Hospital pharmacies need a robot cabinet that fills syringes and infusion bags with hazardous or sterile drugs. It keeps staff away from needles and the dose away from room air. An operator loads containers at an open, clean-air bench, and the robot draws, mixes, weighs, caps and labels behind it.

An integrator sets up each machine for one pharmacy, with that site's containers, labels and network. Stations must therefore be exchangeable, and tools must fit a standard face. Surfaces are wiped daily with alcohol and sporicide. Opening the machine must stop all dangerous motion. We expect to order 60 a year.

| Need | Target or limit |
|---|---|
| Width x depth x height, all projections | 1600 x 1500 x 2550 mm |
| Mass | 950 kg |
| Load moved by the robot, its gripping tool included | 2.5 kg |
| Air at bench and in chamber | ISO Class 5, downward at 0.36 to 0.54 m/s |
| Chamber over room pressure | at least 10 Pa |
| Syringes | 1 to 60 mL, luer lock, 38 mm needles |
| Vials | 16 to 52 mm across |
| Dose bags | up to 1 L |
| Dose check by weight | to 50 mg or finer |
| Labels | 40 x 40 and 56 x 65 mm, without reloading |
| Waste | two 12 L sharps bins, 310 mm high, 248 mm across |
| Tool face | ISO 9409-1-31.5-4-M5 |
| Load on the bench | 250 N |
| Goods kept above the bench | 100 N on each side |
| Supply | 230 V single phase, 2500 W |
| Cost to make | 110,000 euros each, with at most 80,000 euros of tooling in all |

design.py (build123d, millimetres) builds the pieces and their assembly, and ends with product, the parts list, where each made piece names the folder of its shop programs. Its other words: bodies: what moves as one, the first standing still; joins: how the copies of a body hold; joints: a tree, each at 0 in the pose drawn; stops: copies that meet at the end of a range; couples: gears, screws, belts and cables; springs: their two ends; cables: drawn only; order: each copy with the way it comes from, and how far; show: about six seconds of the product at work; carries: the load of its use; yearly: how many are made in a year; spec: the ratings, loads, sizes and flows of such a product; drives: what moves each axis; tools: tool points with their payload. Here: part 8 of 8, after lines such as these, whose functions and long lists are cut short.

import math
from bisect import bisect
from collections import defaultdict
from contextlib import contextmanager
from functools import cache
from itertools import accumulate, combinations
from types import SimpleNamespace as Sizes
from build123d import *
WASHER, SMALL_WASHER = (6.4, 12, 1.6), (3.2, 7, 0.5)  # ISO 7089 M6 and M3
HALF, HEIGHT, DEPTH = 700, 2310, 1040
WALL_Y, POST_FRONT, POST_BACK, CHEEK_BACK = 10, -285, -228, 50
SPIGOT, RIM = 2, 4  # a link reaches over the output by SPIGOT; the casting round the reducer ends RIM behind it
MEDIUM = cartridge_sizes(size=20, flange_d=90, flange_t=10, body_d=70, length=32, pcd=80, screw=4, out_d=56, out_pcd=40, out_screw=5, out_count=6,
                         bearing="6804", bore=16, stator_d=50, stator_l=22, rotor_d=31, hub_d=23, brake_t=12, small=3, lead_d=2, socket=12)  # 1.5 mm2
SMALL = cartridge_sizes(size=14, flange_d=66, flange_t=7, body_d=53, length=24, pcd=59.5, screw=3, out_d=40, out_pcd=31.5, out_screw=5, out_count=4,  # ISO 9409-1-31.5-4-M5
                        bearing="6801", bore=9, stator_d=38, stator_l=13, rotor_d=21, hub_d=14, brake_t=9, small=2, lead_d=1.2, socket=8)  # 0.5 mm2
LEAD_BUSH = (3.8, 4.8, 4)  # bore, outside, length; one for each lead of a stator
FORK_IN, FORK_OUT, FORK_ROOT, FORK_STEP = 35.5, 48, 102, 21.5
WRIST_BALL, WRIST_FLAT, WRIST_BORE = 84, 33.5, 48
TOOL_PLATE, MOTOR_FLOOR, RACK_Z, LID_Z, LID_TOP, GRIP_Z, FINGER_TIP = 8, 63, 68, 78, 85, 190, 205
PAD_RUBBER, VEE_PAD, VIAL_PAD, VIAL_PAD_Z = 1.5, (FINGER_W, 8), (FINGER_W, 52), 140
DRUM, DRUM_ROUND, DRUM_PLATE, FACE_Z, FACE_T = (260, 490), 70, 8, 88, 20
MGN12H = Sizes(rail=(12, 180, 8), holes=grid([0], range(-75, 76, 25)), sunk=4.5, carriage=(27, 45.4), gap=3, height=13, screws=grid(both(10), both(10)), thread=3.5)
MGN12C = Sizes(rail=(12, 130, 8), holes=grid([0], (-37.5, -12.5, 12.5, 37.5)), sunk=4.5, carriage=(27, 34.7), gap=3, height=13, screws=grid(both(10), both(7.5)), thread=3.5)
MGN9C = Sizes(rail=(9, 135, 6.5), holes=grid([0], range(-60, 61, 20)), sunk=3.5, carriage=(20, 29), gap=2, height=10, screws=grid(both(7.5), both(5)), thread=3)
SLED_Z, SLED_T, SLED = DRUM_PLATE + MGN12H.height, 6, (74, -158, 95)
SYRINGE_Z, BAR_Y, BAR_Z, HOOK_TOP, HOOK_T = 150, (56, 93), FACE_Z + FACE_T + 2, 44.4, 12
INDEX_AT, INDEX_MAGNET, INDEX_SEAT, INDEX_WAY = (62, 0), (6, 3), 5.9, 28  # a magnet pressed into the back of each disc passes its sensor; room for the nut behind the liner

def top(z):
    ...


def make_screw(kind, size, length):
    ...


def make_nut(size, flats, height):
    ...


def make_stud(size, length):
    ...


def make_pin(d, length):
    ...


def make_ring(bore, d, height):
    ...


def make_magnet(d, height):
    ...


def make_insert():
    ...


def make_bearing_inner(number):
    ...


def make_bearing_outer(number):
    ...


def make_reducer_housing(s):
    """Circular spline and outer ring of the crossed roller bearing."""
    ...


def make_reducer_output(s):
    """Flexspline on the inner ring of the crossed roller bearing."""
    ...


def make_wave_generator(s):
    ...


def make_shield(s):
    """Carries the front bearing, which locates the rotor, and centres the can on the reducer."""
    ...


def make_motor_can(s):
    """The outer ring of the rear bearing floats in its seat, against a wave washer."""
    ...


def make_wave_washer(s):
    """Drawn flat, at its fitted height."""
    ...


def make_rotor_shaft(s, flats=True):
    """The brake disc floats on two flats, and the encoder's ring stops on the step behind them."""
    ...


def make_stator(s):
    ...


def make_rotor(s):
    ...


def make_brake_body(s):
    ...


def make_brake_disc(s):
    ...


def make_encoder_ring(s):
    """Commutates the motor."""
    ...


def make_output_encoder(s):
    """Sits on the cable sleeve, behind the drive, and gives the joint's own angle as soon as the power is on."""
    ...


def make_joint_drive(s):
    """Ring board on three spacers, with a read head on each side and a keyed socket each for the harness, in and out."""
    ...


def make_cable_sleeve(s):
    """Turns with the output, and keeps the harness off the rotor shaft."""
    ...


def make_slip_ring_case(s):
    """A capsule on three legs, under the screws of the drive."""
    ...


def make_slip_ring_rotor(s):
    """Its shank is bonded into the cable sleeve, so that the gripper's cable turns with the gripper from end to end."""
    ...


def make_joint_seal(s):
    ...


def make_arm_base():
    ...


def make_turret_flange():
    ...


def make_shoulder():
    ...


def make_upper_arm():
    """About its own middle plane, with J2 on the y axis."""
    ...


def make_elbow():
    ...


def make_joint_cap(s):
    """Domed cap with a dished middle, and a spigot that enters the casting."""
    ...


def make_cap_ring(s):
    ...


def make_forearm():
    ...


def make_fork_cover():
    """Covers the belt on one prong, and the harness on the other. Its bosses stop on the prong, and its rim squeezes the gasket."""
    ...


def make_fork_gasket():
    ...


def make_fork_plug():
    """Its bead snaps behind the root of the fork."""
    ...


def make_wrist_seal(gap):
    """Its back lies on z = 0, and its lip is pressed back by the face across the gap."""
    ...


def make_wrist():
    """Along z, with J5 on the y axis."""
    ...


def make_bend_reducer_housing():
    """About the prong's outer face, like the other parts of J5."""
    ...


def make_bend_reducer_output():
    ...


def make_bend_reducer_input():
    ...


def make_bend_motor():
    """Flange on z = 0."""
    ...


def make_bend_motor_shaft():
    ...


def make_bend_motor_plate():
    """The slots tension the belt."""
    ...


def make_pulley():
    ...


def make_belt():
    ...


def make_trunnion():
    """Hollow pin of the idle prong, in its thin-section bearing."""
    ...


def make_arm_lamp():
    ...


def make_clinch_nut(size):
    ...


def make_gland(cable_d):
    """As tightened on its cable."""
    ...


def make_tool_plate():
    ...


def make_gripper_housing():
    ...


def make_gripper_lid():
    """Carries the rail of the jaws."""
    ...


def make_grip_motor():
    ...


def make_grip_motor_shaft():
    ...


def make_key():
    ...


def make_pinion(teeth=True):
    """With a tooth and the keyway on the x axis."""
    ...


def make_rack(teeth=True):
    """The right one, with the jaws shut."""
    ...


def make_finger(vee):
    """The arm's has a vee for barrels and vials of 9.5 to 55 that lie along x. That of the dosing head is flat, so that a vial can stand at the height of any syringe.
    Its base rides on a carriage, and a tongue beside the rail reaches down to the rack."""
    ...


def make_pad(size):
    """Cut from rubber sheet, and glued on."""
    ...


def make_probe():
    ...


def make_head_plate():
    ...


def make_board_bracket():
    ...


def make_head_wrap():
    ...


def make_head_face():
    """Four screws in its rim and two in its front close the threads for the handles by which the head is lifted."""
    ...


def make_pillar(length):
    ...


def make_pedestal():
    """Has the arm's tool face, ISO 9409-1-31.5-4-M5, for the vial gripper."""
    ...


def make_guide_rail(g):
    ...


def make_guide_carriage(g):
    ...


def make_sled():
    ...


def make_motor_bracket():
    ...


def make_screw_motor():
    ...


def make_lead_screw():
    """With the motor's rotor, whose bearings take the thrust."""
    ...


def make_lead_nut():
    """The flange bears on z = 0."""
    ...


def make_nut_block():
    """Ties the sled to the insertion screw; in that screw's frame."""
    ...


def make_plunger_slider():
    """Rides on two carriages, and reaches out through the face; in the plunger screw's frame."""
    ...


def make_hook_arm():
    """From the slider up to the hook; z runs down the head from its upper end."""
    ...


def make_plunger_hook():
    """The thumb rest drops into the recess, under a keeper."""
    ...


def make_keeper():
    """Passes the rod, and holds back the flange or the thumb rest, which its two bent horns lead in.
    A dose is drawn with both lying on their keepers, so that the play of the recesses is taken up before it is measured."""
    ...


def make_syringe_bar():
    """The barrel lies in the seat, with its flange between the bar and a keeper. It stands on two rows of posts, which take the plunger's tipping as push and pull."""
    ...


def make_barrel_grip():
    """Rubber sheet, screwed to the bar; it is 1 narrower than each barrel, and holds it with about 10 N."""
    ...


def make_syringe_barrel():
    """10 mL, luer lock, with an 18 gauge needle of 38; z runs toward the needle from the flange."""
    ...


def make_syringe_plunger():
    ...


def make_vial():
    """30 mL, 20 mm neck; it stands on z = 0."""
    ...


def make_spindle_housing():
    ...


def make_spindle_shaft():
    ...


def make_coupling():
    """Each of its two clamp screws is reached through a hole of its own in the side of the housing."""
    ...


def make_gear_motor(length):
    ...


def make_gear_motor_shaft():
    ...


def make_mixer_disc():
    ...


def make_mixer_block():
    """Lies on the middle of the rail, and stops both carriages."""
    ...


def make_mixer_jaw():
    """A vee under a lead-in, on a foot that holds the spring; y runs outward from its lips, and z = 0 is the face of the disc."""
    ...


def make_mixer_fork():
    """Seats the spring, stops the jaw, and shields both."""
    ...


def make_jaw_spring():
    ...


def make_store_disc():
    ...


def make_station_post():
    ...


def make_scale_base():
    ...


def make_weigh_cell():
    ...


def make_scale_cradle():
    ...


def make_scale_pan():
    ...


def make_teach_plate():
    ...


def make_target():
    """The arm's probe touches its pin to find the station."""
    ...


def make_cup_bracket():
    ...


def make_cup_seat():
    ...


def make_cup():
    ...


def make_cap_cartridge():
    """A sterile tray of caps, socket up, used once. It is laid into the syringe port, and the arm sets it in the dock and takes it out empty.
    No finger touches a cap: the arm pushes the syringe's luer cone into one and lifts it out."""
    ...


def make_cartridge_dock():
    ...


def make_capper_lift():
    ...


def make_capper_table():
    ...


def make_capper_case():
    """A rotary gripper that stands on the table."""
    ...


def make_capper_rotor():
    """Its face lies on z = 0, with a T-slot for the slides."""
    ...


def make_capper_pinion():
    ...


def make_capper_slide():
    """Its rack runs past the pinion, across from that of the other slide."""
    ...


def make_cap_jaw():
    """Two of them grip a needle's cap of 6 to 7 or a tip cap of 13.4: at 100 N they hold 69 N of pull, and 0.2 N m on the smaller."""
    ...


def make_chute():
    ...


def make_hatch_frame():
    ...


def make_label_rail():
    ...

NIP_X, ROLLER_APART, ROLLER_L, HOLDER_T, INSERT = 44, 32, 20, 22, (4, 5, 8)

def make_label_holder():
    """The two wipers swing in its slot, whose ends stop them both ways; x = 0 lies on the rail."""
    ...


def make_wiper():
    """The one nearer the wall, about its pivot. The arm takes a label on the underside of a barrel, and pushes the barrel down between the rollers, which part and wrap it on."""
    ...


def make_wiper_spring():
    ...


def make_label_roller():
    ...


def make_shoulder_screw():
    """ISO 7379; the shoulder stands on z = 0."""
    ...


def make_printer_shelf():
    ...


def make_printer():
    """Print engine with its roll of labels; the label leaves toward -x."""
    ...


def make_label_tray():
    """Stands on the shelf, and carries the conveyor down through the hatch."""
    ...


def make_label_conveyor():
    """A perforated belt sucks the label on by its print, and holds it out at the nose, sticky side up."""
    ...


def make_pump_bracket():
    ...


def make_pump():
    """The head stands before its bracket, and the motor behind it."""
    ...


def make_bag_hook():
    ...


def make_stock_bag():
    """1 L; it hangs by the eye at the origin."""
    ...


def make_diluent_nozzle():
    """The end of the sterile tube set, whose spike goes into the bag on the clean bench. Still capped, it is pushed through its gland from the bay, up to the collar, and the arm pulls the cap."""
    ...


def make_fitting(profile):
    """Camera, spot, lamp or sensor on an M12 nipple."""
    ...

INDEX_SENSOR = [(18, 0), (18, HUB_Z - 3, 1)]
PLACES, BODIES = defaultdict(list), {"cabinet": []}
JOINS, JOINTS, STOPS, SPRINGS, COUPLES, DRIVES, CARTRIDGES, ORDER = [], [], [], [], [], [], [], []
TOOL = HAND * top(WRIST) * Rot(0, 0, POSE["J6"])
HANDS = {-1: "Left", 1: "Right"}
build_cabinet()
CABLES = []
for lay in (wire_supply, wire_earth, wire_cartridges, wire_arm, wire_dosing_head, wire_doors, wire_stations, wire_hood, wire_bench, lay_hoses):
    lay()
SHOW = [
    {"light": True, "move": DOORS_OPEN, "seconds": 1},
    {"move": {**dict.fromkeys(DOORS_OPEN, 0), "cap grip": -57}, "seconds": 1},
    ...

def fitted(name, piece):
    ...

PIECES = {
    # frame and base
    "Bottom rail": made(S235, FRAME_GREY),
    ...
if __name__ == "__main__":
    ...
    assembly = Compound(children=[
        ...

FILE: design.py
        *fitted("Reducer housing 20", make_reducer_housing(MEDIUM)),  # Reducer housing 20
        *fitted("Reducer output 20", make_reducer_output(MEDIUM)),  # Reducer output 20
        *fitted("Wave generator 20", make_wave_generator(MEDIUM)),  # Wave generator 20
        *fitted("Stator 20", make_stator(MEDIUM)),  # Stator 20
        *fitted("Rotor 20", make_rotor(MEDIUM)),  # Rotor 20
        *fitted("Brake 20", make_brake_body(MEDIUM)),  # Brake 20
        *fitted("Brake disc 20", make_brake_disc(MEDIUM)),  # Brake disc 20
        *fitted("Encoder ring 20", make_encoder_ring(MEDIUM)),  # Encoder ring 20
        *fitted("Output encoder 20", make_output_encoder(MEDIUM)),  # Output encoder 20
        *fitted("Joint drive 20", make_joint_drive(MEDIUM)),  # Joint drive 20
        *fitted("Motor can 20", make_motor_can(MEDIUM)),  # Motor can 20
        *fitted("Shield 20", make_shield(MEDIUM)),  # Shield 20
        *fitted("Rotor shaft 20", make_rotor_shaft(MEDIUM)),  # Rotor shaft 20
        *fitted("Cable sleeve 20", make_cable_sleeve(MEDIUM)),  # Cable sleeve 20
        *fitted("Wave washer 20", make_wave_washer(MEDIUM)),  # Wave washer 20
        *fitted("Joint seal 20", make_joint_seal(MEDIUM)),  # Joint seal 20
        *fitted("Cap O-ring 20", make_cap_ring(MEDIUM)),  # Cap O-ring 20
        *fitted("Joint cap 20", make_joint_cap(MEDIUM)),  # Joint cap 20
        *fitted("Reducer housing 14", make_reducer_housing(SMALL)),  # Reducer housing 14
        *fitted("Reducer output 14", make_reducer_output(SMALL)),  # Reducer output 14
        *fitted("Wave generator 14", make_wave_generator(SMALL)),  # Wave generator 14
        *fitted("Stator 14", make_stator(SMALL)),  # Stator 14
        *fitted("Rotor 14", make_rotor(SMALL)),  # Rotor 14
        *fitted("Brake 14", make_brake_body(SMALL)),  # Brake 14
        *fitted("Brake disc 14", make_brake_disc(SMALL)),  # Brake disc 14
        *fitted("Encoder ring 14", make_encoder_ring(SMALL)),  # Encoder ring 14
        *fitted("Output encoder 14", make_output_encoder(SMALL)),  # Output encoder 14
        *fitted("Joint drive 14", make_joint_drive(SMALL)),  # Joint drive 14
        *fitted("Motor can 14", make_motor_can(SMALL)),  # Motor can 14
        *fitted("Shield 14", make_shield(SMALL)),  # Shield 14
        *fitted("Rotor shaft 14", make_rotor_shaft(SMALL)),  # Rotor shaft 14
        *fitted("Cable sleeve 14", make_cable_sleeve(SMALL)),  # Cable sleeve 14
        *fitted("Wave washer 14", make_wave_washer(SMALL)),  # Wave washer 14
        *fitted("Slip ring case", make_slip_ring_case(SMALL)),  # Slip ring case
        *fitted("Slip ring rotor", make_slip_ring_rotor(SMALL)),  # Slip ring rotor
        *fitted("Lead bush", make_ring(*LEAD_BUSH)),  # Lead bush
        *fitted("Bearing 6801 inner ring", make_bearing_inner("6801")),  # Bearing 6801 inner ring
        *fitted("Bearing 6801 outer ring", make_bearing_outer("6801")),  # Bearing 6801 outer ring
        *fitted("Bearing 6804 inner ring", make_bearing_inner("6804")),  # Bearing 6804 inner ring
        *fitted("Bearing 6804 outer ring", make_bearing_outer("6804")),  # Bearing 6804 outer ring
        *fitted("Bearing 6805 inner ring", make_bearing_inner("6805")),  # Bearing 6805 inner ring
        *fitted("Bearing 6805 outer ring", make_bearing_outer("6805")),  # Bearing 6805 outer ring
        *fitted("Bearing 6001 inner ring", make_bearing_inner("6001")),  # Bearing 6001 inner ring
        *fitted("Bearing 6001 outer ring", make_bearing_outer("6001")),  # Bearing 6001 outer ring
        *fitted("Arm base", make_arm_base()),  # Arm base
        *fitted("Turret flange", make_turret_flange()),  # Turret flange
        *fitted("Shoulder", make_shoulder()),  # Shoulder
        *fitted("Upper arm", make_upper_arm()),  # Upper arm
        *fitted("Elbow", make_elbow()),  # Elbow
        *fitted("Forearm", make_forearm()),  # Forearm
        *fitted("Wrist", make_wrist()),  # Wrist
        *fitted("Fork cover", make_fork_cover()),  # Fork cover
        *fitted("Fork gasket", make_fork_gasket()),  # Fork gasket
        *fitted("Fork plug", make_fork_plug()),  # Fork plug
        *fitted("Bend seal", make_wrist_seal(FORK_IN + 0.5 - WRIST_FLAT)),  # Bend seal
        *fitted("Flange seal", make_wrist_seal(RIM - SPIGOT)),  # Flange seal
        *fitted("Trunnion", make_trunnion()),  # Trunnion
        *fitted("Bend motor plate", make_bend_motor_plate()),  # Bend motor plate
        *fitted("Bend reducer housing", make_bend_reducer_housing()),  # Bend reducer housing
        *fitted("Bend reducer output", make_bend_reducer_output()),  # Bend reducer output
        *fitted("Bend reducer input", make_bend_reducer_input()),  # Bend reducer input
        *fitted("Bend motor", make_bend_motor()),  # Bend motor
        *fitted("Bend motor shaft", make_bend_motor_shaft()),  # Bend motor shaft
        *fitted("Pulley", make_pulley()),  # Pulley
        *fitted("Belt", make_belt()),  # Belt
        *fitted("Arm lamp", make_arm_lamp()),  # Arm lamp
        *fitted("Tool plate", make_tool_plate()),  # Tool plate
        *fitted("Gripper housing", make_gripper_housing()),  # Gripper housing
        *fitted("Gripper lid", make_gripper_lid()),  # Gripper lid
        *fitted("Pinion", make_pinion()),  # Pinion
        *fitted("Rack", make_rack()),  # Rack
        *fitted("Finger", make_finger(vee=True)),  # Finger
        *fitted("Vial finger", make_finger(vee=False)),  # Vial finger
        *fitted("Grip rail", make_guide_rail(MGN12C)),  # Grip rail
        *fitted("Grip carriage", make_guide_carriage(MGN12C)),  # Grip carriage
        *fitted("Vee pad", make_pad(VEE_PAD)),  # Vee pad
        *fitted("Vial pad", make_pad(VIAL_PAD)),  # Vial pad
        *fitted("Grip motor", make_grip_motor()),  # Grip motor
        *fitted("Grip motor shaft", make_grip_motor_shaft()),  # Grip motor shaft
        *fitted("Key", make_key()),  # Key
        *fitted("Probe", make_probe()),  # Probe
        *fitted("Head plate", make_head_plate()),  # Head plate
        *fitted("Head wrap", make_head_wrap()),  # Head wrap
        *fitted("Head face", make_head_face()),  # Head face
        *fitted("Head pillar", make_pillar(FACE_Z - DRUM_PLATE)),  # Head pillar
        *fitted("Bar post", make_pillar(BAR_Z - SLED_Z - SLED_T)),  # Bar post
        *fitted("Pedestal", make_pedestal()),  # Pedestal
        *fitted("Sled", make_sled()),  # Sled
        *fitted("Motor bracket", make_motor_bracket()),  # Motor bracket
        *fitted("Board bracket", make_board_bracket()),  # Board bracket
        *fitted("Nut block", make_nut_block()),  # Nut block
        *fitted("Plunger slider", make_plunger_slider()),  # Plunger slider
        *fitted("Hook arm", make_hook_arm()),  # Hook arm
        *fitted("Plunger hook", make_plunger_hook()),  # Plunger hook
        *fitted("Syringe bar", make_syringe_bar()),  # Syringe bar
        *fitted("Keeper", make_keeper()),  # Keeper
        *fitted("Barrel grip", make_barrel_grip()),  # Barrel grip
        *fitted("Guide rail", make_guide_rail(MGN12H)),  # Guide rail
        *fitted("Guide carriage", make_guide_carriage(MGN12H)),  # Guide carriage
        *fitted("Screw motor", make_screw_motor()),  # Screw motor
        *fitted("Lead screw", make_lead_screw()),  # Lead screw
        *fitted("Lead nut", make_lead_nut()),  # Lead nut
        *fitted("Syringe barrel", make_syringe_barrel()),  # Syringe barrel
        *fitted("Syringe plunger", make_syringe_plunger()),  # Syringe plunger
        *fitted("Vial", make_vial()),  # Vial
        *fitted("Spindle housing", make_spindle_housing()),  # Spindle housing
        *fitted("Spindle shaft", make_spindle_shaft()),  # Spindle shaft
        *fitted("Coupling", make_coupling()),  # Coupling
        *fitted("Mixer motor", make_gear_motor(70)),  # Mixer motor
        *fitted("Mixer motor shaft", make_gear_motor_shaft()),  # Mixer motor shaft
        *fitted("Store motor", make_gear_motor(90)),  # Store motor
        *fitted("Store motor shaft", make_gear_motor_shaft()),  # Store motor shaft
        *fitted("Index sensor", make_fitting(INDEX_SENSOR)),  # Index sensor
        *fitted("Index magnet", make_magnet(*INDEX_MAGNET)),  # Index magnet
        *fitted("Mixer disc", make_mixer_disc()),  # Mixer disc
        *fitted("Mixer block", make_mixer_block()),  # Mixer block
        *fitted("Mixer jaw", make_mixer_jaw()),  # Mixer jaw
        *fitted("Mixer fork", make_mixer_fork()),  # Mixer fork
        *fitted("Jaw spring", make_jaw_spring()),  # Jaw spring
        *fitted("Mixer rail", make_guide_rail(MGN9C)),  # Mixer rail
        *fitted("Mixer carriage", make_guide_carriage(MGN9C)),  # Mixer carriage
        *fitted("Store disc", make_store_disc()),  # Store disc
        *fitted("Station post", make_station_post()),  # Station post
        *fitted("Scale base", make_scale_base()),  # Scale base
        *fitted("Weigh cell", make_weigh_cell()),  # Weigh cell
        *fitted("Scale cradle", make_scale_cradle()),  # Scale cradle
        *fitted("Scale pan", make_scale_pan()),  # Scale pan
        *fitted("Teach plate", make_teach_plate()),  # Teach plate
        *fitted("Target", make_target()),  # Target
        *fitted("Cup bracket", make_cup_bracket()),  # Cup bracket
        *fitted("Cup seat", make_cup_seat()),  # Cup seat
        *fitted("Cup", make_cup()),  # Cup
        *fitted("Cartridge dock", make_cartridge_dock()),  # Cartridge dock
        *fitted("Cap cartridge", make_cap_cartridge()),  # Cap cartridge
        *fitted("Capper lift", make_capper_lift()),  # Capper lift
        *fitted("Capper table", make_capper_table()),  # Capper table
        *fitted("Capper case", make_capper_case()),  # Capper case
        *fitted("Capper rotor", make_capper_rotor()),  # Capper rotor
        *fitted("Capper pinion", make_capper_pinion()),  # Capper pinion
        *fitted("Capper slide", make_capper_slide()),  # Capper slide
        *fitted("Cap jaw", make_cap_jaw()),  # Cap jaw

        *fitted("Chute", make_chute()),  # Chute
        *fitted("Hatch frame", make_hatch_frame()),  # Hatch frame
        *fitted("Label rail", make_label_rail()),  # Label rail
        *fitted("Label holder", make_label_holder()),  # Label holder
        *fitted("Wiper", make_wiper()),  # Wiper
        *fitted("Wiper spring", make_wiper_spring()),  # Wiper spring
        *fitted("Wiper pin", make_pin(5, HOLDER_T)),  # Wiper pin
        *fitted("Label roller", make_label_roller()),  # Label roller
        *fitted("Shoulder screw", make_shoulder_screw()),  # Shoulder screw
        *fitted("Label tray", make_label_tray()),  # Label tray
        *fitted("Label conveyor", make_label_conveyor()),  # Label conveyor
        *fitted("Printer shelf", make_printer_shelf()),  # Printer shelf
        *fitted("Printer", make_printer()),  # Printer
        *fitted("Pump", make_pump()),  # Pump
        *fitted("Pump bracket", make_pump_bracket()),  # Pump bracket
        *fitted("Needle port", make_gland(10)),  # Needle port
        *fitted("Diluent nozzle", make_diluent_nozzle()),  # Diluent nozzle
        *fitted("Bag hook", make_bag_hook()),  # Bag hook
        *fitted("Stock bag", make_stock_bag()),  # Stock bag
        *fitted("Dowel pin", make_pin(5, 12)),  # Dowel pin
        *fitted("Foot dowel", make_pin(6, 20)),  # Foot dowel
        *fitted("Stud M5x50", make_stud(5, 50)),  # Stud M5x50
        *fitted("Stud M4x25", make_stud(4, 25)),  # Stud M4x25
        *fitted("Insert M4", make_insert()),  # Insert M4
        *fitted("Clinch nut M4", make_clinch_nut(4)),  # Clinch nut M4
        *fitted("Clinch nut M5", make_clinch_nut(5)),  # Clinch nut M5
        *fitted("Nut M4", make_nut(4, 7, 3.2)),  # Nut M4
        *fitted("Nut M5", make_nut(5, 8, 4.7)),  # Nut M5
        *fitted("Nut M8", make_nut(8, 13, 6.8)),  # Nut M8
        *fitted("Washer M3", make_ring(*SMALL_WASHER)),  # Washer M3
        *fitted("Washer M6", make_ring(*WASHER)),  # Washer M6
        *fitted("Thin nut M12", make_nut(12, 18, 6)),  # Thin nut M12
        *fitted("Cap screw M2x16", make_screw("ISO4762", 2, 16)),  # Cap screw M2x16
        *fitted("Cap screw M2x30", make_screw("ISO4762", 2, 30)),  # Cap screw M2x30
        *fitted("Cap screw M3x6", make_screw("ISO4762", 3, 6)),  # Cap screw M3x6
        *fitted("Cap screw M3x8", make_screw("ISO4762", 3, 8)),  # Cap screw M3x8
        *fitted("Cap screw M3x10", make_screw("ISO4762", 3, 10)),  # Cap screw M3x10
        *fitted("Cap screw M3x12", make_screw("ISO4762", 3, 12)),  # Cap screw M3x12
        *fitted("Cap screw M3x14", make_screw("ISO4762", 3, 14)),  # Cap screw M3x14
        *fitted("Cap screw M3x16", make_screw("ISO4762", 3, 16)),  # Cap screw M3x16
        *fitted("Cap screw M3x20", make_screw("ISO4762", 3, 20)),  # Cap screw M3x20
        *fitted("Cap screw M3x30", make_screw("ISO4762", 3, 30)),  # Cap screw M3x30
        *fitted("Cap screw M3x35", make_screw("ISO4762", 3, 35)),  # Cap screw M3x35
        *fitted("Cap screw M4x12", make_screw("ISO4762", 4, 12)),  # Cap screw M4x12
        *fitted("Cap screw M4x14", make_screw("ISO4762", 4, 14)),  # Cap screw M4x14
        *fitted("Cap screw M4x16", make_screw("ISO4762", 4, 16)),  # Cap screw M4x16
        *fitted("Cap screw M4x25", make_screw("ISO4762", 4, 25)),  # Cap screw M4x25
        *fitted("Cap screw M4x30", make_screw("ISO4762", 4, 30)),  # Cap screw M4x30
        *fitted("Cap screw M4x50", make_screw("ISO4762", 4, 50)),  # Cap screw M4x50
        *fitted("Cap screw M4x80", make_screw("ISO4762", 4, 80)),  # Cap screw M4x80
        *fitted("Cap screw M5x16", make_screw("ISO4762", 5, 16)),  # Cap screw M5x16
        *fitted("Cap screw M5x20", make_screw("ISO4762", 5, 20)),  # Cap screw M5x20
        *fitted("Cap screw M5x25", make_screw("ISO4762", 5, 25)),  # Cap screw M5x25
        *fitted("Cap screw M5x50", make_screw("ISO4762", 5, 50)),  # Cap screw M5x50
        *fitted("Cap screw M6x16", make_screw("ISO4762", 6, 16)),  # Cap screw M6x16
        *fitted("Cap screw M6x25", make_screw("ISO4762", 6, 25)),  # Cap screw M6x25
        *fitted("Cap screw M6x30", make_screw("ISO4762", 6, 30)),  # Cap screw M6x30
        *fitted("Cap screw M6x45", make_screw("ISO4762", 6, 45)),  # Cap screw M6x45
        *fitted("Cap screw M8x40", make_screw("ISO4762", 8, 40)),  # Cap screw M8x40
        *fitted("Cap screw M8x70", make_screw("ISO4762", 8, 70)),  # Cap screw M8x70
        *fitted("Cap screw M10x35", make_screw("ISO4762", 10, 35)),  # Cap screw M10x35
        *fitted("Button screw M3x16", make_screw("ISO7380", 3, 16)),  # Button screw M3x16
        *fitted("Button screw M4x6", make_screw("ISO7380", 4, 6)),  # Button screw M4x6
        *fitted("Button screw M4x8", make_screw("ISO7380", 4, 8)),  # Button screw M4x8
        *fitted("Button screw M4x10", make_screw("ISO7380", 4, 10)),  # Button screw M4x10
        *fitted("Button screw M4x12", make_screw("ISO7380", 4, 12)),  # Button screw M4x12
        *fitted("Button screw M4x16", make_screw("ISO7380", 4, 16)),  # Button screw M4x16
        *fitted("Button screw M5x8", make_screw("ISO7380", 5, 8)),  # Button screw M5x8
        *fitted("Button screw M5x10", make_screw("ISO7380", 5, 10)),  # Button screw M5x10
        *fitted("Button screw M5x16", make_screw("ISO7380", 5, 16)),  # Button screw M5x16
        *fitted("Button screw M5x30", make_screw("ISO7380", 5, 30)),  # Button screw M5x30
        *fitted("Countersunk screw M5x20", make_screw("ISO10642", 5, 20)),  # Countersunk screw M5x20
        *fitted("Countersunk screw M5x45", make_screw("ISO10642", 5, 45)),  # Countersunk screw M5x45
    ])

product = {
    "name": "IV compounding robot",
    "yearly": 60,
    "pieces": {name: words if "bought" in words else {"folder": name.lower().replace(" ", "_"), **words} for name, words in PIECES.items()},
    "bodies": BODIES,
    "joins": JOINS,
    "joints": JOINTS,
    "stops": STOPS,
    "springs": SPRINGS,
    "couples": COUPLES,
    "drives": DRIVES,
    "tools": [{"on": "Gripper lid-2", "at": [round(v, 1) for v in (TOOL * top(GRIP_Z)).position], "payload_kg": 2.8}],
    # Supply rails
    #   230 V 16 A   gland in the rear panel, 10 mm cord > poles 1 and 2 of the isolator, outside on the left > filter > residual current device and breakers
    #   230 V 10 A   breaker C10 > contactors K1 and K2 in series > drive supply of the arm controller (48 V 31 A for J1 to J6, held at 16.7 A) and the 48 V 5 A supply of the tilt joint
    #   230 V 6 A    breaker C6 > backup battery > poles 3 and 4 of the isolator, so that it also parts the battery from all else > 24 V 20 A supply
    #   24 V 10 A    standing rail: supply > fused terminal block > computer, screens, printers, cameras, lamps, safety controller, pressure monitor, and the logic of the arm controller and its encoders
    #   24 V 10 A    station rail: supply > contactors K3 and K4 in series > station terminals > base board 2, head board, mixers, capper, pump, label belt
    #   24 V 4 A     door rail: a safe output of the safety controller > base boards 1 and 3
    #   CAN bus      computer > terminal block; from there with the door rail to base boards 1 and 3, and by 4 mm blue to the station terminals; 120 ohm in the computer and in a plug on the head board
    #   230 V 4 A    breaker C4 > the two chamber fans and the bench fan, 7 mm grey, in a chain; they run on after a stop, and the pressure monitor watches their air
    #   earth        cord > terminal block > a tag each on switchgear plate, frame and carrying plate, 3 mm green; from the rear posts to the two lower sides
    #                the other painted panels are earthed by their screws, on seats that are masked for coating
    #   All that carries 230 V in the base stands behind the bulkhead, the two guards and the rear panel, which are screwed on
    #   The switchgear faces the rear cover, and is wired, tested and reset through it. The drip tray lies over it, and every cable that rises goes round an end of the tray
    # Motors, with their brakes and encoders
    #   J1, J2       ring drives 48 V 40 A; J3, J4 20 A; J6 10 A; J5 in its motor. Each reads its motor's and its joint's encoder, and lifts its own 24 V brake
    #                each phase is a PTFE core of its own: 2.5 mm2 for 11 A rated in size 25, 1.5 mm2 for 6 A in size 20, 0.5 mm2 for 1.5 A in size 14
    #   harness      11 mm orange from the controller to J1, 2 x 6 mm2. From drive to drive, through the cable sleeves, a red and a black PTFE core, fused in the drive before:
    #                4 mm2 to J2 (32 A), 2.5 mm2 to J3 (20 A), 1.5 mm2 to J4 (12 A), 0.75 mm2 to J5 and J6 (6 A); beside them an orange torsion cable for bus, 24 V logic, safe torque off and gripper
    #                the cores are greased and not tied, so that a joint winds them round each other; the gripper's cores cross J6 by a slip ring, and its 4 mm black cable turns with it
    #   tilt         ring drive 48 V 20 A, set to 10 A; 5 mm orange from the 48 V supply; 24 V and bus from the station terminals, 4 mm grey; safe torque off, 4 mm yellow
    #   base board 1 the steppers of the syringe, bag and vial doors, 5 mm black; the four port buttons, 4 mm grey
    #   base board 2 store and its index sensor, capper lift; the arm's gripper and its probe, 4 mm black to J1, then cores of the harness. The elbow's lamp hangs on the drive of J3
    #                its switched output lights the UV lamps between runs, 4 mm grey; any open door or port drops the station rail and puts them out
    #   base board 3 the stepper of the output door; the float switch of the tank, and the sensors of the two bins: without both bins the work does not start
    #   head board   insertion, plunger and vial grip, 4 mm black; its 24 V and bus come through the tilt joint, 4 mm grey
    #                each board has six bridges, which their shunts limit to 1.6 A, for three steppers of 1.2 A at most; 24 V and bus reach it in one cable, 5 mm grey
    #                its sensor socket has 24 V behind a 0.5 A fuse, four 24 V inputs for contacts and PNP sensors, and a switched 24 V output
    #                the brakes of the two grippers lie across the 24 V of that socket, and close when the station rail drops
    #   mixers, rotary gripper, pump, label belt and printers have drives of their own: 24 V and bus, 4 to 6 mm
    # Sensors, screens and lamps
    #   each mixer's index sensor to its drive; the three weigh cells, monitors and touchscreen to the computer; cameras, computer and controller to the network switch, 5 mm blue, which also feeds the cameras
    #   spots and the bench light from the terminal block, 4 mm grey
    #   the pressure monitor reads the chamber and the drop across each of the three filters, by 4 mm clear hoses, and reports to the computer, 4 mm blue
    # Stop
    #   stop button and the switches of the two service doors and the two lower sides, two channels each, yellow > safety controller, zone 1: safe torque off, then K1 to K4 and the door rail drop
    #   the mirror contacts of K1 to K4 return in their coils' cables, 3 mm grey, so that a welded one bars the reset; the start button resets
    #   the limit switches of the four port doors, in one yellow cable with the leads of their brakes, are zone 2: safe torque off for arm and tilt joint, 4 mm yellow, and K3 and K4 drop
    #   the contacts of the pressure monitor, 4 mm yellow, are in zone 2 too: they open under 12 Pa, when a filter's drop leaves its band, or without power; the computer rejects the dose in hand
    # the controller keeps its mains and the doors their rail, and the work goes on when the port is shut
    # A cable is drawn once for all its cores, and ends on the socket of its unit without a plug
    "cables": CABLES,
    "carries": [{"on": ["Deck-1"], "newtons": 250}, *({"on": [f"{name} shelf-1"], "newtons": 100} for name in HANDS.values())],
    "order": ORDER,
    "show": SHOW,
    "spec": {
        "size": [2 * HALF, DEPTH - POST_FRONT, HEIGHT],
        "grams": 800000,
        "volts": 230,
        "watts": 2500,
    },
}
